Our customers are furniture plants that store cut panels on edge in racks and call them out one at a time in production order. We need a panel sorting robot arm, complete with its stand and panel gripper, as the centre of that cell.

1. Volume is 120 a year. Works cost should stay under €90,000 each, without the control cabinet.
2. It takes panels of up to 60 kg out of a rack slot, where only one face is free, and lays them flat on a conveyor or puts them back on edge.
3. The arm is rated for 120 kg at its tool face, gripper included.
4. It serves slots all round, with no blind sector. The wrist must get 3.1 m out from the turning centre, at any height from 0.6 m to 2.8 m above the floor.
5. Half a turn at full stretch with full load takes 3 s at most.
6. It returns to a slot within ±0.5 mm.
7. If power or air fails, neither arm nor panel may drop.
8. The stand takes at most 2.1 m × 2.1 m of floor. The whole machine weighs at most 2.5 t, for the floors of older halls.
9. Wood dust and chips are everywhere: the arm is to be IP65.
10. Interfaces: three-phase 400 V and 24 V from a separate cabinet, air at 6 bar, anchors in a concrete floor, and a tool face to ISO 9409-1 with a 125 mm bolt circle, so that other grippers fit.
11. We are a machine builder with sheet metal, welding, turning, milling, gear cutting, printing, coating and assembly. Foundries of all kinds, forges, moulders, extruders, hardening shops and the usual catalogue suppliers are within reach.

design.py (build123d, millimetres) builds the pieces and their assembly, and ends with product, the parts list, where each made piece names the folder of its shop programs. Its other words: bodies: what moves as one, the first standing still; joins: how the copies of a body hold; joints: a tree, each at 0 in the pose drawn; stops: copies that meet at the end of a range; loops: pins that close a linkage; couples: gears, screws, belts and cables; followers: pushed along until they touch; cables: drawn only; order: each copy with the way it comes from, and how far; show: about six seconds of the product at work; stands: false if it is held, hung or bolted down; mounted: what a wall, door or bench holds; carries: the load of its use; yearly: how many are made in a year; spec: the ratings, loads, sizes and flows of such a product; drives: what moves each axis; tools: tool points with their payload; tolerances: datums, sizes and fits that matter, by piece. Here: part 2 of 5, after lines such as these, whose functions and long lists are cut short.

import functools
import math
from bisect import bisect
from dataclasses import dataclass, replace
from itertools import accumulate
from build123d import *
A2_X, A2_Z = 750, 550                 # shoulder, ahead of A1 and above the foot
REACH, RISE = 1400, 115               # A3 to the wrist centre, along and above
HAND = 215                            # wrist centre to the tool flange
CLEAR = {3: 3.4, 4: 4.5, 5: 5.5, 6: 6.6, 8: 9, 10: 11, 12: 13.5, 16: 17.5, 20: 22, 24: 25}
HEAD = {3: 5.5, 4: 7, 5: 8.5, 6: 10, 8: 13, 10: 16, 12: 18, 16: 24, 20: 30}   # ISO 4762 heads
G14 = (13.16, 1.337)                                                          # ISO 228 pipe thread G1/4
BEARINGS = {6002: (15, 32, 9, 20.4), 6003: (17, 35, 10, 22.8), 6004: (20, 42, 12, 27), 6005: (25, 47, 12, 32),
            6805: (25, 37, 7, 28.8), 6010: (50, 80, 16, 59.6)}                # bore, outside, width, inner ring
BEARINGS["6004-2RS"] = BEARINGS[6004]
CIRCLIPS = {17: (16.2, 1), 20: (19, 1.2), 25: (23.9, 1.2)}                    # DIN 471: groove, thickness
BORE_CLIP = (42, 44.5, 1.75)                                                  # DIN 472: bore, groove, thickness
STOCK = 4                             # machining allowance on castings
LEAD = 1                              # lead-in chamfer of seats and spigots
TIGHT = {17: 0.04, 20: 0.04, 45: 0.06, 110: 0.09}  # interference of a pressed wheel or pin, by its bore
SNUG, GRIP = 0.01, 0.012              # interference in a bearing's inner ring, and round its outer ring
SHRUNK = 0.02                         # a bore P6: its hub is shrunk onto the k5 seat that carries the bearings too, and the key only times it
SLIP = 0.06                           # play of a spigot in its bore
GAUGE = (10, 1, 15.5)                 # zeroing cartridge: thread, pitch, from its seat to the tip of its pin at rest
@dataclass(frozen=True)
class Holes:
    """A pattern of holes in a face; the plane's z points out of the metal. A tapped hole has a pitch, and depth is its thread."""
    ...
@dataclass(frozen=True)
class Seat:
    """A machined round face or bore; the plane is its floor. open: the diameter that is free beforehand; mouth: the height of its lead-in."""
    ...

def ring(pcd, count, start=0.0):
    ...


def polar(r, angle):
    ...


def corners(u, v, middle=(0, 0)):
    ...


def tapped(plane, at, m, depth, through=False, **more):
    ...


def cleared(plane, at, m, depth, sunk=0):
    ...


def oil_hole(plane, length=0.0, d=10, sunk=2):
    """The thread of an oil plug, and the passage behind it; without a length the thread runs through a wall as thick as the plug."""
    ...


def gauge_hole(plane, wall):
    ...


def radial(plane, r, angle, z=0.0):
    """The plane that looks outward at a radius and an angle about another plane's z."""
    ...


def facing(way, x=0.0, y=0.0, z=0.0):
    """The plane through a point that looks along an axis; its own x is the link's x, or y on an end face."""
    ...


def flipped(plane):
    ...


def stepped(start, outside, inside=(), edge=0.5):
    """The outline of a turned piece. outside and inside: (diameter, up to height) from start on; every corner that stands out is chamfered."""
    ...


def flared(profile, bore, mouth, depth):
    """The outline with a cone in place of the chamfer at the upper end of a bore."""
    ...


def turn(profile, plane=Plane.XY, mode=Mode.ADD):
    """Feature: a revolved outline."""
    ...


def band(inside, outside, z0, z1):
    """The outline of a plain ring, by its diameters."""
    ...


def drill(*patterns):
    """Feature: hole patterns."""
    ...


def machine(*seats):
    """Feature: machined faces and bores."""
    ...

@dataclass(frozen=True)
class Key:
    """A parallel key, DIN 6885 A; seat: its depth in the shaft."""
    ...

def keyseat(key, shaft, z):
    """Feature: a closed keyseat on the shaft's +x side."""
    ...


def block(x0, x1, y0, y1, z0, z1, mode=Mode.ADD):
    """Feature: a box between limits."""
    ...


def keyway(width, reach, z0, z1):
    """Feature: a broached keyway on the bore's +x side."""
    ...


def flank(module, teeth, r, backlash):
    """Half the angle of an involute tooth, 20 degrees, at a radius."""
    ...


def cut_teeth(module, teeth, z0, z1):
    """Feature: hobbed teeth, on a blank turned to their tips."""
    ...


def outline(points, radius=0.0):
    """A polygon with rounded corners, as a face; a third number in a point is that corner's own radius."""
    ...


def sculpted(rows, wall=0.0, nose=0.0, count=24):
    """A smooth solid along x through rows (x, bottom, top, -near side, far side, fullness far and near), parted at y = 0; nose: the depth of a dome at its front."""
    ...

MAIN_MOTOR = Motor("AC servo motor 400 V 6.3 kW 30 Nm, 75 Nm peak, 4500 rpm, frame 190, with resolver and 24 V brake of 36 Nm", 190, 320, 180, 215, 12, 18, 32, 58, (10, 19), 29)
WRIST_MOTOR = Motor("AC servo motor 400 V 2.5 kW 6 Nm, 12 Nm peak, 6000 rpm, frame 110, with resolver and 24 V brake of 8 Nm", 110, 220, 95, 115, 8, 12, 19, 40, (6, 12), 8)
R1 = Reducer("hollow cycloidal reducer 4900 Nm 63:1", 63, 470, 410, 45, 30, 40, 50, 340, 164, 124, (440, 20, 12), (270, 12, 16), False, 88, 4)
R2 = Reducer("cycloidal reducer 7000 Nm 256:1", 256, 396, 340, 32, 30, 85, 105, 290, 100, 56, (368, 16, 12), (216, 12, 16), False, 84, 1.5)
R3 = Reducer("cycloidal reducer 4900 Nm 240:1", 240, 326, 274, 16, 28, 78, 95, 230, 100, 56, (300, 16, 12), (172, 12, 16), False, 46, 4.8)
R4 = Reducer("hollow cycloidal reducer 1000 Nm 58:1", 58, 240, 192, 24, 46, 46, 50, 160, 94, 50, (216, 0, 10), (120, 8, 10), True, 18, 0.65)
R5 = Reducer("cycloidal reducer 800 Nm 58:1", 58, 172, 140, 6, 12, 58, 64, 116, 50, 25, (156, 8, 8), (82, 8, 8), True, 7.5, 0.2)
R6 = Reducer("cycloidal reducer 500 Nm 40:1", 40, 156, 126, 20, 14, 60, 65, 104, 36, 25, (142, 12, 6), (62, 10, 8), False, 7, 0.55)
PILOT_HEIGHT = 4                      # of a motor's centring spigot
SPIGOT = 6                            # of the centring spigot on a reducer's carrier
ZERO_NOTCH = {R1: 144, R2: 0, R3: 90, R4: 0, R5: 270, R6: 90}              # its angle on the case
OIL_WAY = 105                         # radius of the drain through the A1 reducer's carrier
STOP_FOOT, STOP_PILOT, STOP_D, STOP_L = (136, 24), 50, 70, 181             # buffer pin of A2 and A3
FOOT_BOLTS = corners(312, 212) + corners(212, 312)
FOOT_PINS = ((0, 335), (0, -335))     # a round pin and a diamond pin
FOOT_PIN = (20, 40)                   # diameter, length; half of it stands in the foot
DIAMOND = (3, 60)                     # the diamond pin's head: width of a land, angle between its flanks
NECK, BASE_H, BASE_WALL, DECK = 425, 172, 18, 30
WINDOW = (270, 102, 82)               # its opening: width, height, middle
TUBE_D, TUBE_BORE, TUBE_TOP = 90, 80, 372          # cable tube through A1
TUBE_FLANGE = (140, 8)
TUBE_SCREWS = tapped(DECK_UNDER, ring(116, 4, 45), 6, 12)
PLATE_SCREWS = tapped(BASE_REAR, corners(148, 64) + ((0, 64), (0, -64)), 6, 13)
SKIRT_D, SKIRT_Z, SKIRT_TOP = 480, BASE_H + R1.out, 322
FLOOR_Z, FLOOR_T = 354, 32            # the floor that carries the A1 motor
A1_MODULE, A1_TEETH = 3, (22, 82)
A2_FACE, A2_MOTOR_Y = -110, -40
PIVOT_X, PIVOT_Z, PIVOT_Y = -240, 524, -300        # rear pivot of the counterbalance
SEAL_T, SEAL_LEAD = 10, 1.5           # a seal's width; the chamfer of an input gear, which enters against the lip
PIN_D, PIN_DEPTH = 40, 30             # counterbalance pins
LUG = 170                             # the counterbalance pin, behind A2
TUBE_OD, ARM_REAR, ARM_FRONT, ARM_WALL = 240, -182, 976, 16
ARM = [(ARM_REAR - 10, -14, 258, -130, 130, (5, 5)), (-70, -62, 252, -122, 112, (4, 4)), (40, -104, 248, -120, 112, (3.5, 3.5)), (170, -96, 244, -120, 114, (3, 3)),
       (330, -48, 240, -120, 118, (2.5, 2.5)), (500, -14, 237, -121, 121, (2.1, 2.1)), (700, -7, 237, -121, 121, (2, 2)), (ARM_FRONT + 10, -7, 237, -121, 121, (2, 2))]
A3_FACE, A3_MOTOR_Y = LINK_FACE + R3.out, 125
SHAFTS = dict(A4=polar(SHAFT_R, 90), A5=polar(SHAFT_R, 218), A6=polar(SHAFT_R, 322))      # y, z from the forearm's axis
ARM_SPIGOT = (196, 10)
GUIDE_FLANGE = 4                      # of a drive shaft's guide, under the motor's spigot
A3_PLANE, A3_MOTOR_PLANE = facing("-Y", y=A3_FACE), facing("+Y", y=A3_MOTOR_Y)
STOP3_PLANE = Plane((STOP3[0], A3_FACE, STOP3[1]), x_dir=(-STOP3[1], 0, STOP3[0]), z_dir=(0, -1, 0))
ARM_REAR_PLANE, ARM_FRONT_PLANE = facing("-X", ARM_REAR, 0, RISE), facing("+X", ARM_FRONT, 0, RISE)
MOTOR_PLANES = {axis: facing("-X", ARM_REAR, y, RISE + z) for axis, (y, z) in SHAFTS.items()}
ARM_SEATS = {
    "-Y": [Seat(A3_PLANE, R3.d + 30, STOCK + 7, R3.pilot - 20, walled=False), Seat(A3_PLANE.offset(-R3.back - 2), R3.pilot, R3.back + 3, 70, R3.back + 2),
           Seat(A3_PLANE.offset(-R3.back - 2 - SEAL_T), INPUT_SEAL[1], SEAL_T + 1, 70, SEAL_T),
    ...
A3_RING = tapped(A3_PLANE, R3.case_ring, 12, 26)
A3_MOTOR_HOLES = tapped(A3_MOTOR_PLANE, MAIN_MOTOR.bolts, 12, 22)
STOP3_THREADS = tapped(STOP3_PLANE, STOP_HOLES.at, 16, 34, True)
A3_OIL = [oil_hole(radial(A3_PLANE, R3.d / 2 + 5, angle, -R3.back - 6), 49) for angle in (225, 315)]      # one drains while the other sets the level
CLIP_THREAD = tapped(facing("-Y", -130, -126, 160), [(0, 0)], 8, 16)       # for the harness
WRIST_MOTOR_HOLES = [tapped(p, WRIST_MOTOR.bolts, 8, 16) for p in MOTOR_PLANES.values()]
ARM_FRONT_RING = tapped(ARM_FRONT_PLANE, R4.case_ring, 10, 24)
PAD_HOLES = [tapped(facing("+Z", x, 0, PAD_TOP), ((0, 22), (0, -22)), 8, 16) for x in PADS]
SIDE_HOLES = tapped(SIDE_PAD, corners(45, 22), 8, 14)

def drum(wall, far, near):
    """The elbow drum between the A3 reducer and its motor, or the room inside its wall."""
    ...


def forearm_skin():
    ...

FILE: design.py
@functools.cache
def forearm_room():
    with BuildPart() as room:
        add(sculpted(ARM, ARM_WALL, count=20))
        add(drum(ARM_WALL + 10, -90, 100))
        turn(band(0, 600, -26, 20), ARM_REAR_PLANE, Mode.SUBTRACT)                                   # motor wall
        turn(band(0, 500, -44, 20), ARM_FRONT_PLANE, Mode.SUBTRACT)                                  # front ring
        turn(band(0, R3.d + 20, -R3.back - 18, 10), A3_PLANE, Mode.SUBTRACT)                         # reducer wall
        turn(band(0, 270, -34, 10), A3_MOTOR_PLANE, Mode.SUBTRACT)                                   # motor boss
        turn(band(0, STOP_FOOT[0] + 4, -STOP3_THREADS.depth, 10), STOP3_PLANE, Mode.SUBTRACT)
        turn(band(0, ARM_SPIGOT[0] - 12, -60, 120), ARM_FRONT_PLANE)
        turn(band(0, 100, -46, 0), A3_PLANE, Mode.SUBTRACT)
        turn([(0, A3_FACE - 30), (35, A3_FACE - 30), (37, A3_FACE + 16), (37, A3_FACE + 34), (31, A3_FACE + 34), (31, 0), (38, 0), (38, A3_MOTOR_Y), (36, A3_MOTOR_Y + 45), (0, A3_MOTOR_Y + 45)], facing("+Y"))
        for plane in MOTOR_PLANES.values():
            turn(stepped(-40, [(56, -14), (76, 20)], edge=2), plane)
    return room.part


def make_forearm():
    with BuildPart() as arm:
        add(forearm_skin())
        add(forearm_room(), mode=Mode.SUBTRACT)
        for seats in ARM_SEATS.values():
            machine(*seats)
        drill(A3_RING, A3_MOTOR_HOLES, STOP3_THREADS, *WRIST_MOTOR_HOLES, ARM_FRONT_RING, *PAD_HOLES, SIDE_HOLES, CLIP_THREAD, *A3_OIL[0], *A3_OIL[1])
    return arm.part


# ================================================================ standard parts
FOOT_WASHER = (25, 44, 4)             # ISO 7089 M24


def hexagon(across_flats, z):
    return Face(Wire.make_polygon([(*polar(across_flats / math.sqrt(3), 60 * k), z) for k in range(6)]))


@functools.cache
def make_screw(m, length):
    """ISO 4762 socket cap screw."""
    with BuildPart() as screw:
        turn([(0, -length), (m / 2 - 0.5, -length), (m / 2, 0.5 - length), (m / 2, 0), (HEAD[m] / 2, 0), (HEAD[m] / 2, 0.9 * m), (HEAD[m] / 2 - 0.1 * m, m), (0, m)])
        extrude(hexagon(0.82 * m, 0.45 * m), amount=m, mode=Mode.SUBTRACT)
    return screw.part


def make_button_screw():
    """ISO 7380 M6 x 10."""
    with BuildPart() as screw:
        turn([(0, -10), (2.4, -10), (3, -9.4), (3, 0), (5.25, 0), (5.25, 0.5), (4.75, 1.3), (2.4, 3.3), (0, 3.3)])
        extrude(hexagon(4, 1.3), amount=3, mode=Mode.SUBTRACT)
    return screw.part


def make_foot_bolt():
    """ISO 4017 M24 x 60."""
    with BuildPart() as bolt:
        turn([(0, -60), (11.4, -60), (12, -59.4), (12, 0), (0, 0)])
        extrude(hexagon(36, 0), amount=15)
        turn([(18, 15), (22, 12.7), (22, 15)], mode=Mode.SUBTRACT)
    return bolt.part


def make_set_screw(m, length):
    """ISO 4026."""
    with BuildPart() as screw:
        turn([(0, -length), (m / 2 - 0.6, -length), (m / 2, 0.6 - length), (m / 2, 0), (0, 0)])
        extrude(hexagon(m / 2, -0.39 * length), amount=length, mode=Mode.SUBTRACT)
    return screw.part


def make_turned(profile, *holes):
    """A plain piece of revolution."""
    with BuildPart() as piece:
        turn(profile)
        if holes:
            drill(*holes)
    return piece.part


def make_dowel(d, length):
    """ISO 2338."""
    return make_turned(stepped(0, [(d, length)], edge=d / 10))


def make_diamond_pin(d, length):
    """Its head bears on two lands along x, across the line to the round pin, so that the distance between their holes is free."""
    land, angle = DIAMOND
    slope = math.tan(math.radians(angle / 2))
    waist = land / 2 + slope * math.sqrt((d - SLIP) ** 2 - land ** 2) / 2
    with BuildPart() as pin:
        turn(stepped(0, [(d + TIGHT[d], length / 2), (d - SLIP, length)], edge=d / 10))
        with BuildSketch(Plane.XY.offset(length / 2)):
            Circle(d)
            Polygon((waist / slope, 0), (0, waist), (-waist / slope, 0), (0, -waist), mode=Mode.SUBTRACT)
        extrude(amount=length / 2, mode=Mode.SUBTRACT)
    return pin.part


def make_inner_ring(size):
    bore, _, width, middle = BEARINGS[size]
    return make_turned(band(bore, middle, 0, width))


def make_outer_ring(size):
    _, outside, width, middle = BEARINGS[size]
    return make_turned([((middle + 0.1) / 2, 0.3), (0.3 * middle + 0.2 * outside + 1.5, 0.3), (0.3 * middle + 0.2 * outside + 1.5, 0), (outside / 2, 0),
                        (outside / 2, width), (0.3 * middle + 0.2 * outside + 1.5, width), (0.3 * middle + 0.2 * outside + 1.5, width - 0.3), ((middle + 0.1) / 2, width - 0.3)])


def lip_seal(shaft, bore, z0, z1, press=0.0):
    """The outline of a radial shaft seal, DIN 3760; its open side, at z0, faces the oil. press: how far its free lip reaches into the shaft."""
    a, b, t = shaft / 2, bore / 2, min(2, (bore - shaft) / 8)
    return [(b, z0), (b, z1), (a + t, z1), (a - press, (z0 + z1) / 2), (a + t, z0 + t), (a + 1.6 * t, z0 + t), (a + 1.6 * t, z1 - t), (b - t, z1 - t), (b - t, z0)]


def make_shaft_seal(shaft, bore, width=SEAL_T):
    """As sold: its jacket is a little larger than the bore, and its lip smaller than the shaft."""
    return make_turned(lip_seal(shaft, bore + 0.3, 0, width, 0.8))


def make_o_ring(bore, cord):
    with BuildPart() as o_ring:
        Torus((bore + cord) / 2, cord / 2)
    return o_ring.part


def make_circlip(shaft):
    groove, thickness = CIRCLIPS[shaft]
    with BuildPart() as clip:
        with BuildSketch():
            with Locations((0.6, 0)):
                Circle(groove / 2 + 2.1)
            with Locations((-groove / 2 - 1.5, 0)):
                RectangleRounded(6, 9, 2)
            Circle(groove / 2, mode=Mode.SUBTRACT)
            with Locations((-groove / 2, 0)):
                Rectangle(10, 1, mode=Mode.SUBTRACT)
            with Locations((-groove / 2 - 2.4, 2.5), (-groove / 2 - 2.4, -2.5)):
                Circle(1, mode=Mode.SUBTRACT)
        extrude(amount=thickness)
    return clip.part


def make_bore_circlip():
    _, groove, thickness = BORE_CLIP
    with BuildPart() as clip:
        with BuildSketch():
            Circle(groove / 2)
            with Locations((-0.8, 0)):
                Circle(groove / 2 - 3.3, mode=Mode.SUBTRACT)
            with Locations(*[polar(groove / 2 - 3, angle) for angle in (158, -158)]):
                Circle(2.9)
                Circle(1.25, mode=Mode.SUBTRACT)
            with Locations((-groove / 2, 0)):
                Rectangle(14, 9, mode=Mode.SUBTRACT)
        extrude(amount=thickness)
    return clip.part


def clip_groove(shaft, z):
    """Steps of a shaft beyond z: a circlip's groove and the land behind it."""
    groove, thickness = CIRCLIPS[shaft]
    return [(groove, z + thickness + 0.1), (shaft - 0.04, z + 3.5)]


def make_key(key):
    with BuildPart() as piece:
        with BuildSketch():
            SlotOverall(key.length, key.w)
        extrude(amount=key.h)
    return piece.part


def make_fitting(thread, depth, across_flats, body, height, bore=0):
    """A plug or fitting that screws into a face: thread below z = 0, a hexagon, then its body."""
    with BuildPart() as fitting:
        turn(stepped(-depth, [(thread, 0), (body, height)], [(bore, height)] if bore else ()))
        extrude(Face(hexagon(across_flats, 0).outer_wire(), [Wire.make_circle(body / 2 - 1)]), amount=min(7, height))
    return fitting.part


def make_zeroing_cartridge():
    """A screw-on probe pushes its sprung pin 6 mm out, onto the notch."""
    d, _, reach = GAUGE
    with BuildPart() as cartridge:
        turn(stepped(-reach, [(4, -12), (d, 0), (12, 14)], edge=1))
        extrude(hexagon(13, 0), amount=6)
    return cartridge.part


# ================================================================ motors and reducers, as the parts that they are sold in
def motor_stations(motor):
    """Depths behind the flange: front bearing, winding from and to, rear bearing, brake, resolver, end."""
    return [-round(share * (motor.length - motor.longer)) - motor.longer * (share > 0.7) for share in (0.03, 0.13, 0.6, 0.7, 0.83, 0.9, 0.97)]


def motor_sockets(motor):
    """The power and the resolver socket on the motor's +x side: tip, diameter."""
    return [((motor.side / 2 + 24, 0, -share * (motor.length - motor.longer)), d) for share, d in ((0.62, 28), (0.76, 22))]


def make_motor_housing(motor):
    half, waist = motor.side / 2, motor.pcd / 2 - HEAD[motor.m] / 2 - 2
    front, start, stop, rear, brake, resolver, end = motor_stations(motor)
    cut = waist * math.sqrt(2) - half
    with BuildPart() as housing:
        extrude(outline(corners(half, half), motor.side / 12), amount=-motor.flange)
        with BuildSketch(Plane.XY.offset(-motor.flange)):
            Polygon((half, -cut), (half, cut), (cut, half), (-cut, half), (-half, cut), (-half, -cut), (-cut, -half), (cut, -half), align=None)
        extrude(amount=brake + motor.flange)
        turn([(0, -motor.length), (0.2 * half, -motor.length), (0.24 * half, 3 - motor.length), (0.62 * half, 3 - motor.length), (0.72 * half, 12 - motor.length), (0.74 * half, brake), (0, brake)])
        turn(stepped(0, [(motor.pilot - SLIP, PILOT_HEIGHT)]))
        for (x, _, z), d in motor_sockets(motor):
            turn(stepped(-26, [(d, 0)], edge=2), facing("+X", x, 0, z))
        journal, room = motor.shaft + 3, 2 * waist - 12
        turn(stepped(end + 2, [(0.6 * motor.side, brake + 4), (room - 10, rear - 4), (1.6 * journal, rear), (2 * journal, stop - 10), (room, start + 10), (2 * journal, front), (journal + 1, PILOT_HEIGHT + 1)], edge=0.01), mode=Mode.SUBTRACT)
        drill(cleared(Plane.XY, motor.bolts, motor.m, motor.flange))
    return housing.part


def motor_inside(motor):
    """Outlines of stator, bearing, brake, resolver and rotor."""
    front, start, stop, rear, brake, resolver, end = motor_stations(motor)
    journal, room, gap, width = motor.shaft + 3, motor.pcd - HEAD[motor.m] - 16, 0.45 * motor.side, round(motor.shaft / 2.2)
    return dict(stator=stepped(stop - 8, [(room - 14, stop), (room, start), (room - 14, start + 8)], [(gap + 10, stop), (gap + 2, start), (gap + 10, start + 8)], 2),
                bearing=band(journal + 0.04, 2 * journal, 0, width),
                brake=stepped(brake + 4, [(room - 10, rear - 8)], [(journal + 0.6, rear - 8)]),
                resolver=stepped(end + 4, [(0.6 * motor.side, resolver)], [(journal + 0.6, resolver)]),
                rotor=stepped(end + 4, [(journal, rear + width + 0.1), (journal + 6, stop), (gap, start), (journal + 6, front - width - 0.1), (journal, 0), (motor.shaft, motor.reach)]),
                seats=(front - width, rear))


def make_rotor(motor):
    with BuildPart() as rotor:
        turn(motor_inside(motor)["rotor"])
        block(0, motor.key[1], -motor.key[0] / 2, motor.key[0] / 2, 9, motor.reach - 3)
    return rotor.part


def reducer_rings(reducer):
    """The case's bore, the main bearings' bore and width, the seal's width, and where the two bearings begin."""
    outer = round(0.91 * reducer.pilot)
    inner, width, seal = outer - round(0.14 * reducer.pilot), round(0.045 * reducer.pilot), round(0.025 * reducer.pilot) + 2
    return outer, inner, width, seal, (5 - reducer.back, reducer.front - seal - 2 - width)


def case_holes(reducer):
    """The case's bolt ring, from the side of the screw heads."""
    plane = flipped(Plane.XY) if reducer is R5 else Plane.XY.offset(reducer.flange)
    return cleared(plane, reducer.case_ring, reducer.case_bolts[2], reducer.flange, 13 * (reducer is R4))


def carrier_holes(reducer):
    m = reducer.carrier_bolts[2]
    if reducer.through_bolted:
        return cleared(facing("-Z", z=1 - reducer.back), reducer.carrier_ring, m, reducer.out + reducer.back - 1, m + 1)
    return tapped(Plane.XY.offset(reducer.out), reducer.carrier_ring, m, 2 * m)


def make_reducer_case(reducer):
    outer, _, width, _, (first, second) = reducer_rings(reducer)
    body = reducer.pilot - SLIP
    with BuildPart() as case:
        turn(stepped(-reducer.back, [(body, 0), (reducer.d, reducer.flange), *[(body, reducer.front)] * (reducer.front > reducer.flange)],
                     [(outer, first + width), (outer - 0.05 * reducer.pilot, second), (outer, reducer.front)], LEAD))
        drill(case_holes(reducer), *[R4_BACK_THREADS] * (reducer is R4))
        r, start, length = (reducer.d / 2, 0, reducer.flange) if reducer in (R1, R4) else (body / 2, reducer.front - 24, 24)
        notch = outline([(r - 2, 0), (r + 1, -3), (r + 1, 3)]).moved(Rot(0, 0, ZERO_NOTCH[reducer]) * Pos(0, 0, start))
        extrude(notch, amount=length, dir=(0, 0, 1), mode=Mode.SUBTRACT)
    return case.part


def make_reducer_carrier(reducer):
    _, inner, width, _, (first, second) = reducer_rings(reducer)
    bore, collar, top = reducer.bore + SLIP, reducer.bore + 10, reducer.out + SPIGOT
    inside = [(bore, 9.9), (collar, 16.1), (bore, 30.1)]
    inside += {R1: [(TUBE_D + 6, top)], R4: [(40, top - 12), (BEARINGS[6005][1] - GRIP, top)]}.get(reducer, [(0, top)])
    with BuildPart() as carrier:
        turn(stepped(1 - reducer.back, [(reducer.carrier, first - 0.05), (inner - SLIP, second + width + 0.05), (reducer.carrier, reducer.out), (reducer.spigot - SLIP, top)], inside))
        drill(carrier_holes(reducer), *[Holes(Plane.XY.offset(reducer.out), ((OIL_WAY, 0),), 12, reducer.out + reducer.back)] * (reducer is R1))
    return carrier.part


def make_main_bearing(reducer):
    outer, inner, width, _, _ = reducer_rings(reducer)
    return make_turned(stepped(0, [(outer, width)], [(inner, width)]))


def make_reducer_seal(reducer):
    outer, _, _, seal, _ = reducer_rings(reducer)
    return make_turned(lip_seal(reducer.carrier, outer, reducer.front - seal, reducer.front, 1.4))


def make_reducer_input(reducer):
    """The input gear: it runs in the carrier, and its tail takes the motor's shaft or a wheel."""
    head = [(reducer.bore, 10), (reducer.bore + 8, 16), (reducer.bore, 30)]
    with BuildPart() as gear:
        if reducer in (R2, R3):
            tail = 6 - (A2_MOTOR_Y - A2_FACE if reducer is R2 else A3_MOTOR_Y - A3_FACE)
            turn(stepped(tail, head, [(MAIN_MOTOR.shaft + 0.02, tail + MAIN_MOTOR.reach), (0, 30)], SEAL_LEAD))
            keyway(*MAIN_MOTOR.key, tail, tail + MAIN_MOTOR.reach)
        else:
            tail, seats, bore, (width, reach) = TAILS[reducer]
            turn(stepped(tail, seats + head, bore))
            block(seats[0][0] / 2 - 1, reach, -width / 2, width / 2, tail + 2, seats[0][1] - 3)
    return gear.part


# ================================================================ A1 gears, cable tube, connector plate
GEAR_Z = (280, 310)                   # A1 centre gear
CENTRE_BORE, CENTRE_KEY = 110, (14, 58.5)
CENTRE_GEAR = stepped(GEAR_Z[0], [(A1_MODULE * (A1_TEETH[1] + 2), GEAR_Z[1])], [(CENTRE_BORE, GEAR_Z[1])], LEAD)
PINION_TEETH = (FLOOR_Z - GEAR_Z[1] - 2, FLOOR_Z - GEAR_Z[0] + 2)          # from the motor's flange
A1_PINION = stepped(6, [(52, PINION_TEETH[0]), (A1_MODULE * (A1_TEETH[0] + 2), PINION_TEETH[1])], [(MAIN_MOTOR.shaft + 0.02, PINION_TEETH[1])])
PINION_SET = tapped(facing("-X", -26, 0, 24), [(0, 0)], 8, 11, True)
CABLE_TUBE = stepped(-TUBE_FLANGE[1], [(TUBE_FLANGE[0], 0), (TUBE_D - SLIP, TUBE_TOP - BASE_H + DECK)], [(TUBE_BORE, TUBE_TOP - BASE_H + DECK)], 1.5)
TUBE_HOLES = cleared(facing("-Z", z=-TUBE_FLANGE[1]), TUBE_SCREWS.at, 6, TUBE_FLANGE[1])
PLATE = (320, 150, 5)                 # connector plate; its x runs across the base
PLATE_FACE = Plane.XY.offset(PLATE[2])
HAN_AT, HAN_CUT, HAN_HOLES = (-64, -22), (108, 35), (65, 17.5)             # motor connector, size 24B
BUS_AT, DATA_AT, AIR_AT, EARTH_AT = (-14, 30), (-52, 30), (-90, 30), (-122, 30)
BOARD, BOARD_AT, BOARD_LIFT = (116, 88, 1.6), (72, 0), 10
BOARD_HOLES = corners(BOARD[0] / 2 - 5, BOARD[1] / 2 - 5)
RESOLVER_PLUGS = {f"A{k + 1}": (26 * (k % 3) - 26, 34 if k < 3 else -34) for k in range(6)}          # keyed headers on the board
SUPPLY_PLUG = (-50, 14)
HAN_THREADS = tapped(PLATE_FACE, corners(*HAN_HOLES, HAN_AT), 4, PLATE[2], True)
SPACER_THREADS = tapped(flipped(Plane.XY), [(BOARD_AT[0] + u, v) for u, v in BOARD_HOLES], 3, PLATE[2], True)
PORT_THREADS = Holes(PLATE_FACE, (BUS_AT, DATA_AT, AIR_AT), 20, PLATE[2], 1.5, True)
EARTH_THREAD = tapped(PLATE_FACE, [EARTH_AT], 8, PLATE[2], True)
# The harness, as (diameter, place in its section): motor cables, resolver cables, air, bus and earth
TUBE_LANES = [*zip((14, 14, 14, 10, 10, 10), ring(30, 3) + ring(30, 3, 60)), *[(8, p) for p in ring(52, 6, 30)], (12, (0, 0)), (8, (30, 0)), (8, (-30, 0))]
ARM_LANES = [(d, (14 * (k % 5) - 28, 14 * (k // 5) - 7)) for k, d in enumerate((14, 10, 10, 10, 8, 8, 8, 8, 8, 12))] + [(8, (0, 21))]
CABLE_SEAL_X, CABLE_SEAL_T, SEAL_SQUEEZE = -270, 20, 3.5  # it clamps the harness in the base's connector housing
TUBE_GROMMET = [(TUBE_BORE / 2 + r, z) for r, z in ((-2, -12), (0.3, -12), (0.3, 0), (6, 0), (6, 3), (0, 4), (-2, 2))]


def make_centre_gear():
    with BuildPart() as gear:
        turn(CENTRE_GEAR)
        cut_teeth(A1_MODULE, A1_TEETH[1], *GEAR_Z)
        keyway(*CENTRE_KEY, *GEAR_Z)
    return gear.part


def make_a1_pinion():
    with BuildPart() as pinion:
        turn(A1_PINION)
        cut_teeth(A1_MODULE, A1_TEETH[0], *PINION_TEETH)
        keyway(*MAIN_MOTOR.key, 0, PINION_TEETH[1])
        drill(PINION_SET)
    return pinion.part


def make_cable_tube():
    return make_turned(CABLE_TUBE, TUBE_HOLES)


def pierced(face, *groups):
    """A flat blank with round holes, given as (diameter, centres)."""
    return face.make_holes([Wire.make_circle(d / 2, Plane((x, y, 0))) for d, centres in groups for x, y in centres])


def lane_holes(lanes, plane, depth):
    return [Holes(plane, (at,), d, depth, through=True) for d, at in lanes]


def make_cable_seal():
    """As sold: the opening squeezes it round the cables."""
    return make_flat(outline(corners(WINDOW[0] / 2 + SEAL_SQUEEZE, WINDOW[1] / 2 + SEAL_SQUEEZE), 18), CABLE_SEAL_T, *lane_holes(TUBE_LANES, Plane.XY.offset(CABLE_SEAL_T), CABLE_SEAL_T))


def plate_blank():
    face = outline(corners(PLATE[0] / 2, PLATE[1] / 2), 6).make_holes([outline(corners(HAN_CUT[0] / 2, HAN_CUT[1] / 2, HAN_AT), 2).outer_wire()])
    return pierced(face, (CLEAR[6], PLATE_SCREWS.at))


def make_flat(blank, thickness, *holes):
    """A laser-cut plate, with the holes that are drilled afterwards."""
    with BuildPart() as plate:
        extrude(blank, amount=thickness, dir=(0, 0, 1))
        if holes:
            drill(*holes)
    return plate.part


def make_connector_plate():
    return make_flat(plate_blank(), PLATE[2], HAN_THREADS, SPACER_THREADS, PORT_THREADS, EARTH_THREAD)


def make_resolver_board():
    return make_flat(pierced(outline(corners(BOARD[0] / 2, BOARD[1] / 2), 3), (3.2, BOARD_HOLES)), BOARD[2])


def make_board_spacer():
    with BuildPart() as spacer:
        extrude(hexagon(5.5, 0), amount=BOARD_LIFT)
        turn(stepped(-5, [(3, 0)], edge=0.3))
        drill(Holes(Plane.XY.offset(BOARD_LIFT), ((0, 0),), 3, 7))
    return spacer.part


def make_motor_connector():
    with BuildPart() as connector:
        extrude(outline(corners(70, 22.5), 4), amount=5)
        extrude(outline(corners(60, 21), 5), amount=29)
        block(-HAN_CUT[0] / 2 + 2, HAN_CUT[0] / 2 - 2, 1 - HAN_CUT[1] / 2, HAN_CUT[1] / 2 - 1, -18, 0)
        block(-55, 55, -17, 17, 18, 29, Mode.SUBTRACT)
        block(-4, 4, 13, 17, 18, 29)  # polarising key
        drill(cleared(Plane.XY.offset(5), corners(*HAN_HOLES), 4, 5))
    return connector.part


# ================================================================ bent brackets
@dataclass(frozen=True)
class Angle:
    """A bracket with one bend along y. Its base lies on z = 0 and runs to +x; its leg stands at x = 0. base: the outline beyond the bend; holes: (diameter, centres)."""
    t: float
    radius: float
    width: float
    base: tuple
    height: float
    corner: float
    base_holes: tuple = ()
    leg_holes: tuple = ()             # centres as (height, y)

    @property
    def heel(self):
        return self.t + self.radius

    def base_outline(self, start):
        return [(start, self.width / 2, 0), (start, -self.width / 2, 0), *self.base]

    def leg_outline(self, start):
        return [(start, -self.width / 2, 0), (self.height, -self.width / 2, self.corner), (self.height, self.width / 2, self.corner), (start, self.width / 2, 0)]


def make_angle(angle, *holes):
    with BuildPart() as bracket:
        extrude(pierced(outline(angle.base_outline(angle.heel)), *angle.base_holes), amount=angle.t, dir=(0, 0, 1))
        leg = Plane((0, 0, 0), x_dir=(0, 0, 1), z_dir=(-1, 0, 0))
        extrude(pierced(outline(angle.leg_outline(angle.heel)), *angle.leg_holes).moved(leg.location), amount=angle.t, dir=(1, 0, 0))
        bend = outline(corners(angle.t / 2, angle.width / 2, (angle.heel, 0))).moved(Pos(angle.t / 2 - angle.heel, 0, angle.heel))
        add(Solid.revolve(bend, 90, Axis((angle.heel, 0, angle.heel), (0, -1, 0))))
        if holes:
            drill(*holes)
    return bracket.part


# ================================================================ pedestal
PED_H = 1200
PED_W, TOP_W, TOP_T = 1660, 1550, 25
POST, POST_WALL, POST_R = 120, 6, 12  # square tube
SOLE, SOLE_T, CAP_T = 320, 20, 6
POST_AT, SPAN = (PED_W - POST) / 2, PED_W - 2 * POST
POST_L = PED_H - TOP_T - CAP_T - SOLE_T
RAIL_Z = (160, PED_H - TOP_T - POST / 2)
BEAM_AT = 262
SKIN_T, SKIN_Z, CORNER_W, SEAM = 2, (30, PED_H - TOP_T - 4), 330, 4
DOOR_W = PED_W + 2 * SKIN_T - 2 * CORNER_W - 2 * SEAM
DOOR_SCREWS, CORNER_SCREW = (-440, 0, 440), 620
SKIN_ROWS = [z - sum(SKIN_Z) / 2 for z in RAIL_Z]
PLUG_AT, PLUG_D = (215, RAIL_Z[1] - 110 - sum(SKIN_Z) / 2), 40             # capped lifting holes
RAIL_THREADS = tapped(facing("+Y", y=POST / 2), [(s, 0) for s in (*DOOR_SCREWS, CORNER_SCREW, -CORNER_SCREW)], 6, POST_WALL, True)
TOP_THREADS = tapped(Plane.XY.offset(TOP_T), FOOT_BOLTS, 24, TOP_T, True)
TOP_PINS = Holes(Plane.XY.offset(TOP_T), FOOT_PINS, FOOT_PIN[0], TOP_T, through=True, reamed=True)
TOP_EARTH = tapped(Plane.XY.offset(TOP_T), [(-640, 60)], 8, TOP_T, True)
CORNER_ROWS = [(PED_W / 2 + SKIN_T - CORNER_SCREW, z) for z in SKIN_ROWS]
CORNER_HOLES = ((8, CORNER_ROWS), (PLUG_D, [PLUG_AT]))
SKIN_H = SKIN_Z[1] - SKIN_Z[0]
CORNER_COVER = Angle(SKIN_T, 6, SKIN_H, ((CORNER_W, -SKIN_H / 2, 2), (CORNER_W, SKIN_H / 2, 2)), CORNER_W, 2, CORNER_HOLES, CORNER_HOLES)


def make_tube(length, *holes):
    with BuildPart() as tube:
        with BuildSketch(Plane.YZ):
            RectangleRounded(POST, POST, POST_R)
            RectangleRounded(POST - 2 * POST_WALL, POST - 2 * POST_WALL, POST_R - POST_WALL, mode=Mode.SUBTRACT)
        extrude(amount=length / 2, both=True)
        if holes:
            drill(*holes)
    return tube.part


def make_post():
    return make_tube(POST_L)


def make_rail():
    return make_tube(SPAN, RAIL_THREADS)


def make_cross_beam():
    return make_tube(SPAN)


def sole_blank():
    return pierced(outline(corners(SOLE / 2, SOLE / 2), 20), (26, ((115, -90), (115, 115), (-90, 115))))


def cap_blank():
    return outline(corners(POST / 2 - 3, POST / 2 - 3), POST_R - 3)


def top_blank():
    return outline(corners(TOP_W / 2, TOP_W / 2), 15)


def door_blank():
    return pierced(outline(corners(DOOR_W / 2, SKIN_H / 2), 2), (8, [(s, z) for s in DOOR_SCREWS for z in SKIN_ROWS]))


def make_sole():
    return make_flat(sole_blank(), SOLE_T)


def make_post_cap():
    return make_flat(cap_blank(), CAP_T)


def make_top_plate():
    return make_flat(top_blank(), TOP_T, TOP_THREADS, TOP_PINS, TOP_EARTH)


def make_door():
    return make_flat(door_blank(), SKIN_T)


def make_corner_cover():
    return make_angle(CORNER_COVER)


# ================================================================ counterbalance
# Heights are measured along the cylinder from its rear pin
# Oil round the rod works against the gas of two accumulators: 115 bar with the link arm upright, 155 bar and 4800 N m with it level,
# 270 bar and 50 kN at the end of its range.
BALANCER_Y = PIVOT_Y - 35
BARREL_D, BORE, ROD_D = 80, 63, 40
EYE = (94, 28, 85, 35, 1.5)           # rod end GIHR-K 40: outside, ball's width, centre to shank end, thread, pitch
EYE_NAME = "hydraulic rod end GIHR-K 40 UK-2RS, M35 x 1.5, sealed, hard chrome on PTFE fabric"       # it runs dry: a pull that never reverses squeezes grease out
CAP_END, BARREL_END, GLAND = 112, 500, (470, 600)
PISTON_L, PORT_Z, GLAND_D = 40, 526, 120
SHORTEST = round(math.hypot(A2_X - PIVOT_X, A2_Z - PIVOT_Z)) - LUG              # between the pins
PISTON_BACK = SHORTEST - CAP_END - 8  # from the rod's pin to the piston's rear face
CAP_D, CAP_MOUTH = 96, CAP_END + 28   # cap and gland are screwed onto the barrel, M80 x 1.5
BARREL_CAP = stepped(EYE[2] - 32, [(EYE[3], EYE[2] - 4), (EYE[3] - 3, EYE[2]), (CAP_D, CAP_MOUTH)], [(0, CAP_END), (BARREL_D + 1, CAP_END + 4), (BARREL_D, CAP_MOUTH)], 1.2)
CAP_VENT = [tapped(facing("-X", -CAP_D / 2, 0, 99), [(0, 0)], 5, 8), Holes(facing("-X", -CAP_D / 2, 0, 99), ((0, 0),), 4.2, 26), Holes(Plane.XY.offset(CAP_END), ((-26, 0),), 4, 13)]
BARREL = stepped(CAP_END, [(BARREL_D, BARREL_END - 12), (76 - SLIP, BARREL_END)], [(BORE, BARREL_END)], 1.2)
BARREL_THREADS = ((CAP_END, CAP_MOUTH + 3), (GLAND[0] - 7, BARREL_END - 12))
# Grooves as (start, width, diameter). Rod and piston run in guide bands, and touch no steel; two seals in series and a wiper close the gland
BAND_W, BAND_T = 9.7, 1.5
ROD_GROOVES = {"Rod guide band": (545, BAND_W, ROD_D + 2 * BAND_T), "Rod buffer seal": (559, 4.2, 50.7), "Rod seal": (568, 6.3, 48), "Rod wiper": (591, 5, 48)}
PISTON_GROOVES = {"Piston guide band": (4, BAND_W, BORE - 2 * BAND_T), "Piston seal": (17.9, 4.2, 52)}
SECOND_BAND = {"Rod guide band": 578, "Piston guide band": PISTON_L - 4 - BAND_W}
ROD_SPIGOT, ROD_THREAD, PISTON_THREAD = 30, 24, 24                         # in the piston: the O-ring's seat, and behind it M24 x 1.5 and its length


def grooved(grooves, land):
    """Steps of an outline over its grooves, with lands of a diameter before each."""
    rows = sorted([*grooves.values(), *[(z, *grooves[name][1:]) for name, z in SECOND_BAND.items() if name in grooves]])
    return [step for z, width, d in rows for step in ((land, z), (d, z + width))]


GLAND_BODY = stepped(GLAND[0] - 4, [(GLAND_D, PORT_Z + 30), (70, GLAND[1])],
                     [(BARREL_D, BARREL_END - 16), (BARREL_D + 1, BARREL_END - 12), (76, BARREL_END - 9), (80.6, BARREL_END - 5), (76, BARREL_END), (56, PORT_Z + 14),
                      *grooved(ROD_GROOVES, ROD_D + 0.4), (ROD_D + 3, GLAND[1])], 0.3)
PORT_FACE = GLAND_D / 2 - 4
PORT_SEATS = [Seat(facing(way, z=PORT_Z).offset(PORT_FACE), 36, 5) for way in ("+X", "-X", "-Y")]
PORTS = [Holes(s.plane, ((0, 0),), 22, PORT_FACE - 24, 1.5, True) for s in PORT_SEATS[:2]]
GAUGE_PORT = Holes(PORT_SEATS[2].plane, ((0, 0),), G14[0], PORT_FACE - 26, G14[1], True)
PISTON_MOUTH = (32, 3)                # the cone that leads the rod's O-ring in: diameter, depth
PISTON = flared(stepped(0, [*grooved(PISTON_GROOVES, BORE - 0.4), (BORE - 0.4, PISTON_L)], [(ROD_THREAD, PISTON_THREAD), (ROD_SPIGOT, PISTON_L)], 0.3), ROD_SPIGOT, *PISTON_MOUTH)
ROD_END = PISTON_BACK - EYE[2]
PISTON_ROD = stepped(1, [(ROD_THREAD, PISTON_THREAD - 2), (21.5, PISTON_THREAD + 2), (ROD_SPIGOT - 0.04, 31), (25.4, 35), (ROD_SPIGOT - 0.04, PISTON_L),
                         (ROD_D, ROD_END), (EYE[3] - 3, ROD_END + 4), (EYE[3], ROD_END + 32)], edge=1)
BALL_Z = PIVOT_Y - BALANCER_Y - EYE[1] / 2
PIN_TOP = BALL_Z + EYE[1] + 0.1       # the cap is drawn onto the pin, and only keeps the ball on
BALANCER_PIN = stepped(-PIN_DEPTH, [(PIN_D - 0.02, 0), (60, 12), (46, BALL_Z), (PIN_D - 0.02, PIN_TOP)], [(CLEAR[16], PIN_TOP)], LEAD)
PIN_CAP = stepped(0, [(46, 8)], [(CLEAR[16], 8)])


def make_barrel_cap():
    return make_turned(BARREL_CAP, *CAP_VENT)


def make_groove_ring(name):
    """A guide band fills its groove up to the face that it runs on; a seal, as sold, has a lip that reaches past that face."""
    (_, width, floor), face = (ROD_GROOVES[name], ROD_D) if name in ROD_GROOVES else (PISTON_GROOVES[name], BORE)
    floor, face, lip = floor / 2, face / 2, (face - floor) * 0.075
    crown = [(face, 0.1), (face, width - 0.1)] if "band" in name else [(face - 2 * lip, 0.1), (face + lip, width / 3), (face - 2 * lip, width - 0.1)]
    return make_turned([(floor, width - 0.1), (floor, 0.1), *crown])


def make_gland():
    with BuildPart() as gland:
        turn(GLAND_BODY)
        machine(*PORT_SEATS)
        drill(*PORTS, GAUGE_PORT)
    return gland.part


def make_rod_end():
    """The eye's bore lies along y and its shank along +z."""
    with BuildPart() as eye:
        turn(stepped(-17, [(EYE[0], 17)], edge=3), Plane.XZ)
        turn(stepped(30, [(44, 45), (54, EYE[2])], edge=1.5))
        turn([(0, -18), (31, -18), (31, -11), (24.5, -11), (26.55, -4), (26.55, 4), (24.5, 11), (31, 11), (31, 18), (0, 18)], Plane.XZ, Mode.SUBTRACT)
        turn(band(0, EYE[3], EYE[2] - 36, EYE[2]), mode=Mode.SUBTRACT)
    return eye.part


def make_rod_end_ball():
    half = EYE[1] / 2
    return make_turned([(PIN_D / 2, -half), (23.5, -half), (26.5, -4), (26.5, 4), (23.5, half), (PIN_D / 2, half)])


def make_accumulator():
    with BuildPart() as vessel:
        with BuildSketch(Plane.XZ):
            with BuildLine():
                Polyline((18, 50), (15, 46), (15, 12), (17, 12), (17, 0), (11, 0), (11, -14), (5, -14), (5, 58))
                ThreePointArc((5, 58), (60, 116), (0, 176))
                Polyline((0, 176), (0, 196), (11, 196), (12, 183))
                ThreePointArc((12, 183), (68, 118), (18, 50))
            make_face()
        revolve(axis=Axis.Z)
    return vessel.part


# ================================================================ wrist; heights of the concentric shafts run rearward from the cross shafts' apex
SPUR_MODULE, SPUR_TEETH, IDLER_TEETH, FACE = 2.5, 30, 38, 16                # inside of the wrist
CROSS = SPUR_MODULE * (SPUR_TEETH + IDLER_TEETH)                           # cross shafts, behind A5
BIG_MITRE, SMALL_MITRE = (2.5, 30, 14), (2, 20, 8)                         # module, teeth, face
MITRE_BACK, SMALL_BACK, SPACER_L = 58, 31, 12
FORK_BACK = -246
A4_X = FORK_BACK - R4.out
STATIONS = dict(A4=160, A5=180, A6=200)
CUP_FLOOR, CUP_BACK = 220, REACH - ARM_FRONT - CROSS
CUP_END, CUP_MOUTH = CUP_BACK + ARM_SPIGOT[1], -A4_X - CROSS
KEY5, KEY6, LOW_KEY = Key(5, 5, 14, 3), Key(6, 6, 25, 3.5), Key(6, 4, 14, 2)
GAP, NEAR_FLOOR, NEAR_FACE, FAR_FLOOR, FAR_FACE, COVER_T = 83, 96, 128, 112, 144, 10
CART_T = 10                           # flange of a bearing cartridge
NEAR_GEAR, FAR_GEAR = NEAR_FLOOR + CART_T, FAR_FLOOR + CART_T
A5_Y, A6_X, TILT_W = -110, 120, 79
SMALL_SEAT, SPUR_SEAT, BIG_SEAT = 15, 17, 25
A4_SEAT, A4_KEY = 45, (8, 25)
MITRE_HUBS = dict(Big=44, Small=26)
SHIM = (SMALL_SEAT + 0.1, 21, 1)      # DIN 988; shims and spacers are picked in steps of 0.05 to set each mitre pair to 0.04 of backlash
TUBE_BEARING = STATIONS["A4"] - 17    # rear bearing of the A5 tube, clear of the A4 wheel's press fit
TAILS = {R1: (SKIRT_Z - GEAR_Z[1], [(CENTRE_BORE + TIGHT[CENTRE_BORE], SKIRT_Z - GEAR_Z[0])], [(TUBE_D + 6, 30)], CENTRE_KEY),
         R4: (CUP_MOUTH - STATIONS["A4"] - FACE, [(A4_SEAT + TIGHT[A4_SEAT], CUP_MOUTH - STATIONS["A4"])],
              [(37.2, CUP_MOUTH - TUBE_BEARING - 7), (37 - GRIP, CUP_MOUTH - TUBE_BEARING), (33, 30)], A4_KEY),
         R5: (-FAR_GEAR - 2 - FACE - A5_Y, [(SPUR_SEAT + SNUG, -FAR_GEAR - A5_Y)], (), (KEY5.w, KEY5.reach(SPUR_SEAT))),
         R6: (15 - A6_X, [(SMALL_SEAT + SNUG, SMALL_BACK - SHIM[2] - A6_X), (20, 44 - A6_X), (BIG_SEAT + SNUG, 56 - A6_X), (30, -R6.back - 2)], (), (KEY5.w, KEY5.reach(SMALL_SEAT)))}
R4_BACK = tuple(polar(R4.case_bolts[0] / 2, side + a) for side in (0, 180) for a in (-25, 25))
R4_BACK_THREADS = tapped(flipped(Plane.XY), R4_BACK, 8, 20)

# Each wrist motor drives a balanced line shaft with a plug-in jaw coupling behind and a bellows in front. Between the two it is 1020 long and
# whirls at 6700 rpm; the fastest, A4's, turns at 4775
COUPLING_D, HUB_L, JAWS, JAW_L, JAW_GAP, JAW_ANGLE, SHAFT_TUBE, BELLOWS_L = 40, 25, 3, 14, 16, 36, (42, 1.5), 40
JAW_AT, SHAFT_TO = ARM_REAR + WRIST_MOTOR.reach, REACH - CROSS - CUP_END - 10       # along the forearm: the motor shaft's end, the front hub's face
SHAFT_L = SHAFT_TO - JAW_AT
GUIDE_L = 66                          # the guide holds the shaft's rear hub within 2 mm of its place while the motor is off
SHAFT_GUIDE = stepped(0, [(WRIST_MOTOR.pilot - 0.3, GUIDE_FLANGE - 0.5), (50, GUIDE_L)], [(COUPLING_D + 4, GUIDE_L)], 1)
PINION_KEY_Z, PINION_SEAL = CUP_END + 25, (20, 35, 7)

A5_TUBE = stepped(41, [(BIG_SEAT + SNUG, MITRE_BACK + SPACER_L + 12), (28, TUBE_BEARING), (BIG_SEAT + SNUG, STATIONS["A5"] + FACE), *clip_groove(BIG_SEAT, STATIONS["A5"] + FACE)],
                  [(18, STATIONS["A5"] + FACE + 3.5)], 0.3)
A6_SHAFT = stepped(15, [(SMALL_SEAT + SNUG, 40), (17, STATIONS["A6"]), (SMALL_SEAT + SNUG, CUP_FLOOR + 9)], edge=0.3)
NEAR_SHAFT = stepped(15, [(SMALL_SEAT + SNUG, SMALL_BACK), (SPUR_SEAT + SNUG, 44), (21, NEAR_GEAR - 10), (SPUR_SEAT + SNUG, NEAR_GEAR + 2 + FACE),
                          *clip_groove(SPUR_SEAT, NEAR_GEAR + 2 + FACE)], edge=0.3)
FAR_SHAFT = stepped(41, [(BIG_SEAT + SNUG, MITRE_BACK + SPACER_L + 12), (30, MITRE_BACK + SPACER_L + 18), (21, FAR_GEAR - 10),
                         (SPUR_SEAT + SNUG, FAR_GEAR + 2 + FACE), *clip_groove(SPUR_SEAT, FAR_GEAR + 2 + FACE)], edge=0.3)
KEYSEATS = {"A5 tube": [(LOW_KEY, BIG_SEAT, 50), (LOW_KEY, BIG_SEAT, STATIONS["A5"] + FACE / 2)],
            "A6 shaft": [(KEY5, SMALL_SEAT, 23), (KEY5, SMALL_SEAT, STATIONS["A6"] + FACE / 2)],
            "Near shaft": [(KEY5, SMALL_SEAT, 23), (KEY5, SPUR_SEAT, NEAR_GEAR + 9)],
            "Far shaft": [(LOW_KEY, BIG_SEAT, 50), (KEY5, SPUR_SEAT, FAR_GEAR + 9)],
            "Pinion shaft": [(KEY6, WRIST_MOTOR.shaft, PINION_KEY_Z)]}
WHEELS = dict(A4=(A4_SEAT, A4_KEY), A5=(BIG_SEAT - SHRUNK, (LOW_KEY.w, LOW_KEY.reach(BIG_SEAT))), A6=(SMALL_SEAT - SHRUNK, (KEY5.w, KEY5.reach(SMALL_SEAT))))
WHEEL_HUBS = dict(A4=(0, FACE), A5=(-3.95, FACE), A6=(0, FACE + 3.95))      # each reaches to a spacer or a bearing's inner ring
SPACER = stepped(0, [(31, SPACER_L)], [(BIG_SEAT + 0.1, SPACER_L)])
BEARING_SPACER = stepped(TUBE_BEARING + 7, [(31, STATIONS["A5"] - 4)], [(BIG_SEAT + 0.1, STATIONS["A5"] - 4)])
SPUR = stepped(0, [(24.6, 2), (SPUR_MODULE * (SPUR_TEETH + 2), 2 + FACE)], [(SPUR_SEAT - SHRUNK, 2 + FACE)])
IDLER_SEAT = (6, 18)                  # its bearing lies under the middle of the teeth, each ring between a shoulder and a circlip
IDLER = stepped(1.5, [(54, 4), (SPUR_MODULE * (IDLER_TEETH + 2), 4 + FACE)],
                [(BORE_CLIP[0] + 0.2, IDLER_SEAT[0] - BORE_CLIP[2] - 0.1), (BORE_CLIP[1], IDLER_SEAT[0]), (BORE_CLIP[0] - GRIP, IDLER_SEAT[1]), (38, 4 + FACE)], 0.3)
IDLER_STUD = 17                       # through the cover, with a circlip outside
IDLER_PIN = stepped(-COVER_T - 3.5, [(IDLER_STUD - SLIP, -COVER_T - CIRCLIPS[IDLER_STUD][1] - 0.1), (CIRCLIPS[IDLER_STUD][0], -COVER_T),
                                     (IDLER_STUD + TIGHT[IDLER_STUD], 0), (26, IDLER_SEAT[0]), (20 + SNUG, IDLER_SEAT[1]), *clip_groove(20, IDLER_SEAT[1])], edge=0.3)
NEAR_CARTRIDGE = stepped(34, [(50 - 0.02, NEAR_FLOOR), (80, NEAR_GEAR)], [(35 - GRIP, 44), (30, NEAR_GEAR - 10), (35 - GRIP, NEAR_GEAR)])
FAR_CARTRIDGE = stepped(MITRE_BACK + SPACER_L, [(84 - 0.02, FAR_FLOOR), (114, FAR_GEAR)], [(47 - GRIP, MITRE_BACK + SPACER_L + 12), (41, FAR_GEAR - 20), (30, FAR_GEAR - 10), (35 - GRIP, FAR_GEAR)])
NEAR_CART_HOLES = cleared(Plane.XY.offset(NEAR_GEAR), ring(65, 4, 45), 5, CART_T, 5.5)
FAR_CART_HOLES = cleared(Plane.XY.offset(FAR_GEAR), ring(99, 4, 45), 5, CART_T, 5.5)

GEAR_HOUSING = stepped(CUP_MOUTH, [(TUBE_OD, CUP_BACK), (ARM_SPIGOT[0] - 0.2, CUP_END)], [(R4.pilot, CUP_FLOOR), (0, CUP_END)], LEAD)
CUP_INSIDE, CUP_OUTSIDE = facing("-Z", z=CUP_FLOOR), facing("+Z", z=CUP_END)
PINIONS_AT = {axis: (y, -z) for axis, (y, z) in SHAFTS.items()}
CUP_SEATS = {"-Z": [*[Seat(facing("-Z", u, v, CUP_FLOOR + 12), 42 - GRIP, 13, 0, 12) for u, v in PINIONS_AT.values()], Seat(CUP_INSIDE.offset(-9), 32 - GRIP, 10, 0, 9), Seat(CUP_INSIDE.offset(-12), 27, 4)],
             "+Z": [s for u, v in PINIONS_AT.values() for s in (Seat(facing("+Z", u, v, CUP_END - 12), 42 - GRIP, 13, 0, 12), Seat(facing("+Z", u, v, CUP_END - 21), PINION_SEAL[1], 10, 0, 9),
                                                                    Seat(facing("+Z", u, v, CUP_FLOOR + 11), 30, 13))]}
CUP_RING = cleared(facing("+Z", z=CUP_BACK), R4.case_ring, 10, CUP_BACK - CUP_MOUTH)
CUP_BACK_HOLES = cleared(facing("+Z", z=CUP_BACK), R4_BACK, 8, CUP_BACK - CUP_MOUTH, 34)
CUP_OIL = [oil_hole(radial(Plane.XY, TUBE_OD / 2, side, CUP_FLOOR - 12), 28) for side in (0, 180)]

FAR_LEG = [(0, 0, 104), (-CROSS, 0, 74)]
NEAR_LEG = [(0, 0, 60), (-CROSS / 2, 0, 70), (-CROSS, 0, 60), (-CROSS / 2, 0, 70)]
RIM = 15                              # of a leg, round its gear pocket
NEAR_PLANE, FAR_PLANE = facing("+Y", y=NEAR_FACE), facing("-Y", y=-FAR_FACE)
FORK_REAR = facing("-X", FORK_BACK)
POCKETS = ((NEAR_LEG, NEAR_PLANE, NEAR_FACE - NEAR_FLOOR), (FAR_LEG, FAR_PLANE, FAR_FACE - FAR_FLOOR))
NEAR_RIM = ((*polar(52, 0),), *[p for s in (1, -1) for p in ((14, s * 50), (-CROSS / 2, s * 62.5), (-CROSS - 14, s * 50))], (-CROSS - 52, 0))
FAR_RIM = (polar(96.5, 0), *[p for s in (1, -1) for p in (polar(96.5, s * 55), (-52, s * 88.5), (-128, s * 75), (-CROSS - 40, s * 53))])
NEAR_DOWELS, FAR_DOWELS = ((-42, 57.5), (-128, -57.5)), ((-90, 82), (-90, -82))
FORK_SEATS = {
    "+Y": [Seat(facing("+Y", x, y0), 50, NEAR_FLOOR - y0 + 1, 42, NEAR_FLOOR - y0) for x, y0 in ((0, GAP - 2), (-CROSS, 24))],
    "-Y": [Seat(facing("-Y", y=A5_Y + R5.flange), R5.d + 2, FAR_FLOOR + A5_Y + R5.flange + 1, 132), Seat(facing("-Y", y=2 - GAP), R5.pilot, 2 - A5_Y - R5.flange - GAP + 1, 132, 2 - A5_Y - R5.flange - GAP),
           Seat(facing("-Y", -CROSS, -MITRE_BACK), 84, FAR_FLOOR - MITRE_BACK + 1, 76, FAR_FLOOR - MITRE_BACK)],
    "-X": [Seat(FORK_REAR, R4.carrier + 30, STOCK + 4, 83, walled=False), Seat(FORK_REAR.offset(-SPIGOT - 1), R4.spigot, SPIGOT + 2, 83, SPIGOT + 1)]}
FORK_RING = tapped(FORK_REAR, R4.carrier_ring, 10, 21)
NEAR_THREADS = [tapped(NEAR_PLANE, NEAR_RIM, 5, 12), tapped(facing("+Y", y=NEAR_FLOOR), NEAR_CART_HOLES.at, 5, NEAR_FLOOR - GAP, True),
                tapped(facing("+Y", -CROSS, NEAR_FLOOR), NEAR_CART_HOLES.at, 5, 13), Holes(NEAR_PLANE, NEAR_DOWELS, 5, 9, reamed=True)]
FAR_THREADS = [tapped(FAR_PLANE, FAR_RIM, 5, 12), tapped(facing("-Y", -CROSS, -FAR_FLOOR), FAR_CART_HOLES.at, 5, 13),
               tapped(facing("-Y", y=A5_Y + R5.flange), R5.case_ring, 8, -A5_Y - R5.flange - GAP, True), Holes(FAR_PLANE, FAR_DOWELS, 5, 9, reamed=True)]
COVER_TAIL = (FORK_BACK - 22, 0, 14)  # of the near cover: it carries A4's zeroing cartridge over the reducer's rim
COVERS = dict(near=([*NEAR_LEG[:3], COVER_TAIL, *NEAR_LEG[2:]], NEAR_RIM, NEAR_DOWELS), far=(FAR_LEG, FAR_RIM, FAR_DOWELS))
COVER_OIL, A4_GAUGE = oil_hole(facing("+Z", -0.75 * CROSS, 36, COVER_T)), gauge_hole(facing("+Z", *COVER_TAIL[:2], COVER_T), COVER_T)
# The tilting body's nose meets a buffer on the fork's bridge one degree past each end of A5's range
A5_BUFFER = (36, 7)
BUFFER_FLATS = [radial(facing("-Y", -CROSS), 52, angle) for angle in (36, -36)]
BUFFER_THREADS = [tapped(plane, [(0, 0)], 8, 11.5, True) for plane in BUFFER_FLATS]

TILT_NEAR, TILT_FAR, TILT_FRONT = facing("+Y", y=TILT_W), facing("-Y", y=-TILT_W), facing("+X", A6_X)
TILT_SEAT = facing("-Y", y=A5_Y + R5.out)
TILT_SEAL, TILT_RIM = (50, 72, 8), 88
TILT_SEATS = {
    "+Y": [Seat(TILT_NEAR, 150, STOCK + 3, 64, walled=False), Seat(TILT_NEAR.offset(-16), 80 - GRIP, 17, 64, 16), Seat(TILT_NEAR.offset(-25), TILT_SEAL[1], 10, 64, 9)],
    "-Y": [Seat(TILT_FAR, 184, STOCK + 3, 138, walled=False), Seat(TILT_SEAT, R5.pilot + 6, TILT_W + A5_Y + R5.out + 1), Seat(TILT_SEAT.offset(-SPIGOT - 1), R5.spigot, SPIGOT + 2, 0, SPIGOT + 1)],
    "+X": [Seat(TILT_FRONT, 176, STOCK + 3, 118, walled=False), Seat(TILT_FRONT.offset(-R6.back - 2), R6.pilot, R6.back + 3, 104, R6.back + 2),
           Seat(facing("+X", 44), 47 - GRIP, 41, 38, 40), Seat(facing("+X", 22), 45, 23, 38)]}
TILT_RING, NOSE_RING = tapped(TILT_SEAT, R5.carrier_ring, 8, 14), tapped(TILT_FRONT, R6.case_ring, 6, 14)
TILT_OIL = [oil_hole(facing(way, -16, 6, z), 56, sunk=6) for way, z in (("+Z", 81), ("-Z", -81))]
A5_GAUGE = gauge_hole(facing("+Z", 0, -64, TILT_RIM), TILT_RIM - R5.pilot / 2 - 2)

FLANGE_T = HAND - A6_X - R6.out       # ISO 9409-1-125-6-M10: outside 160 h8, centring bore 80 H7
ISO_RING, ISO_DOWEL, ISO_BORE, ISO_D = ring(125, 6), ((0, 62.5),), 80, 160
FLANGE_SKIRT = 20                     # it reaches back over the reducer's seal, and carries A6's zeroing cartridge
TOOL_FLANGE = stepped(-FLANGE_T - FLANGE_SKIRT, [(ISO_D, 0)], [(R6.pilot + 4, -FLANGE_T), (R6.spigot, SPIGOT + 1 - FLANGE_T), (20, -8), (ISO_BORE, 0)], LEAD)
FLANGE_HOLES = [cleared(Plane.XY, R6.carrier_ring, 8, FLANGE_T, 17), tapped(Plane.XY, ISO_RING, 10, 19), Holes(Plane.XY, ISO_DOWEL, 10, 12, reamed=True)]
A6_GAUGE = gauge_hole(radial(Plane.XY, ISO_D / 2, ZERO_NOTCH[R6], -FLANGE_T - 11), (ISO_D - R6.pilot) / 2 - 1)


def make_mitre(size, back, hub, bore, key, pocket=()):
    """A catalogue mitre gear with a finished bore; its apex is the origin and its hub points to +z."""
    module, teeth, face = size
    cone, virtual, q = module * teeth / math.sqrt(2), teeth * math.sqrt(2), math.sqrt(0.5)
    at = lambda height, k=1.0: ((cone + height) * q * k, (cone - height) * q * k)
    points = []
    for n in range(teeth):
        for side, heights in ((-1, (-1.2, -0.4, 0.3, 1)), (1, (1, 0.3, -0.4, -1.2))):
            for h in heights:
                r, z = at(h * module)
                half = flank(module, virtual, cone + h * module, 0.02) * math.sqrt(2)
                points.append(polar(r / z, n * 360 / teeth + side * half))
    small = 1 - face / cone
    tip, root = at(1.1 * module), at(-1.8 * module)
    with BuildPart() as gear:
        add(Solid.make_loft([Wire.make_polygon([(x * z, y * z, z) for x, y in points]) for z in (0.55 * tip[1], root[1] + 1)], ruled=True))
        turn([(0, root[1] * small), at(-1.8 * module, small), at(1.1 * module, small), tip, root, (0, root[1])], mode=Mode.INTERSECT)
        turn(stepped(root[1] - 0.5, [(hub, back)]))
        turn(band(0, bore - SHRUNK, 0, back), mode=Mode.SUBTRACT)
        if pocket:
            turn(band(0, pocket[0], 0, pocket[1]), mode=Mode.SUBTRACT)
        keyway(key.w, key.reach(bore), 0, back)
    return gear.part


def make_big_mitre():
    return make_mitre(BIG_MITRE, MITRE_BACK, MITRE_HUBS["Big"], BIG_SEAT, LOW_KEY, (32 - GRIP, 40))


def make_small_mitre():
    return make_mitre(SMALL_MITRE, SMALL_BACK - SHIM[2], MITRE_HUBS["Small"], SMALL_SEAT, KEY5)


def make_keyed_shaft(profile, seats):
    with BuildPart() as shaft:
        turn(profile)
        for seat in seats:
            keyseat(*seat)
    return shaft.part
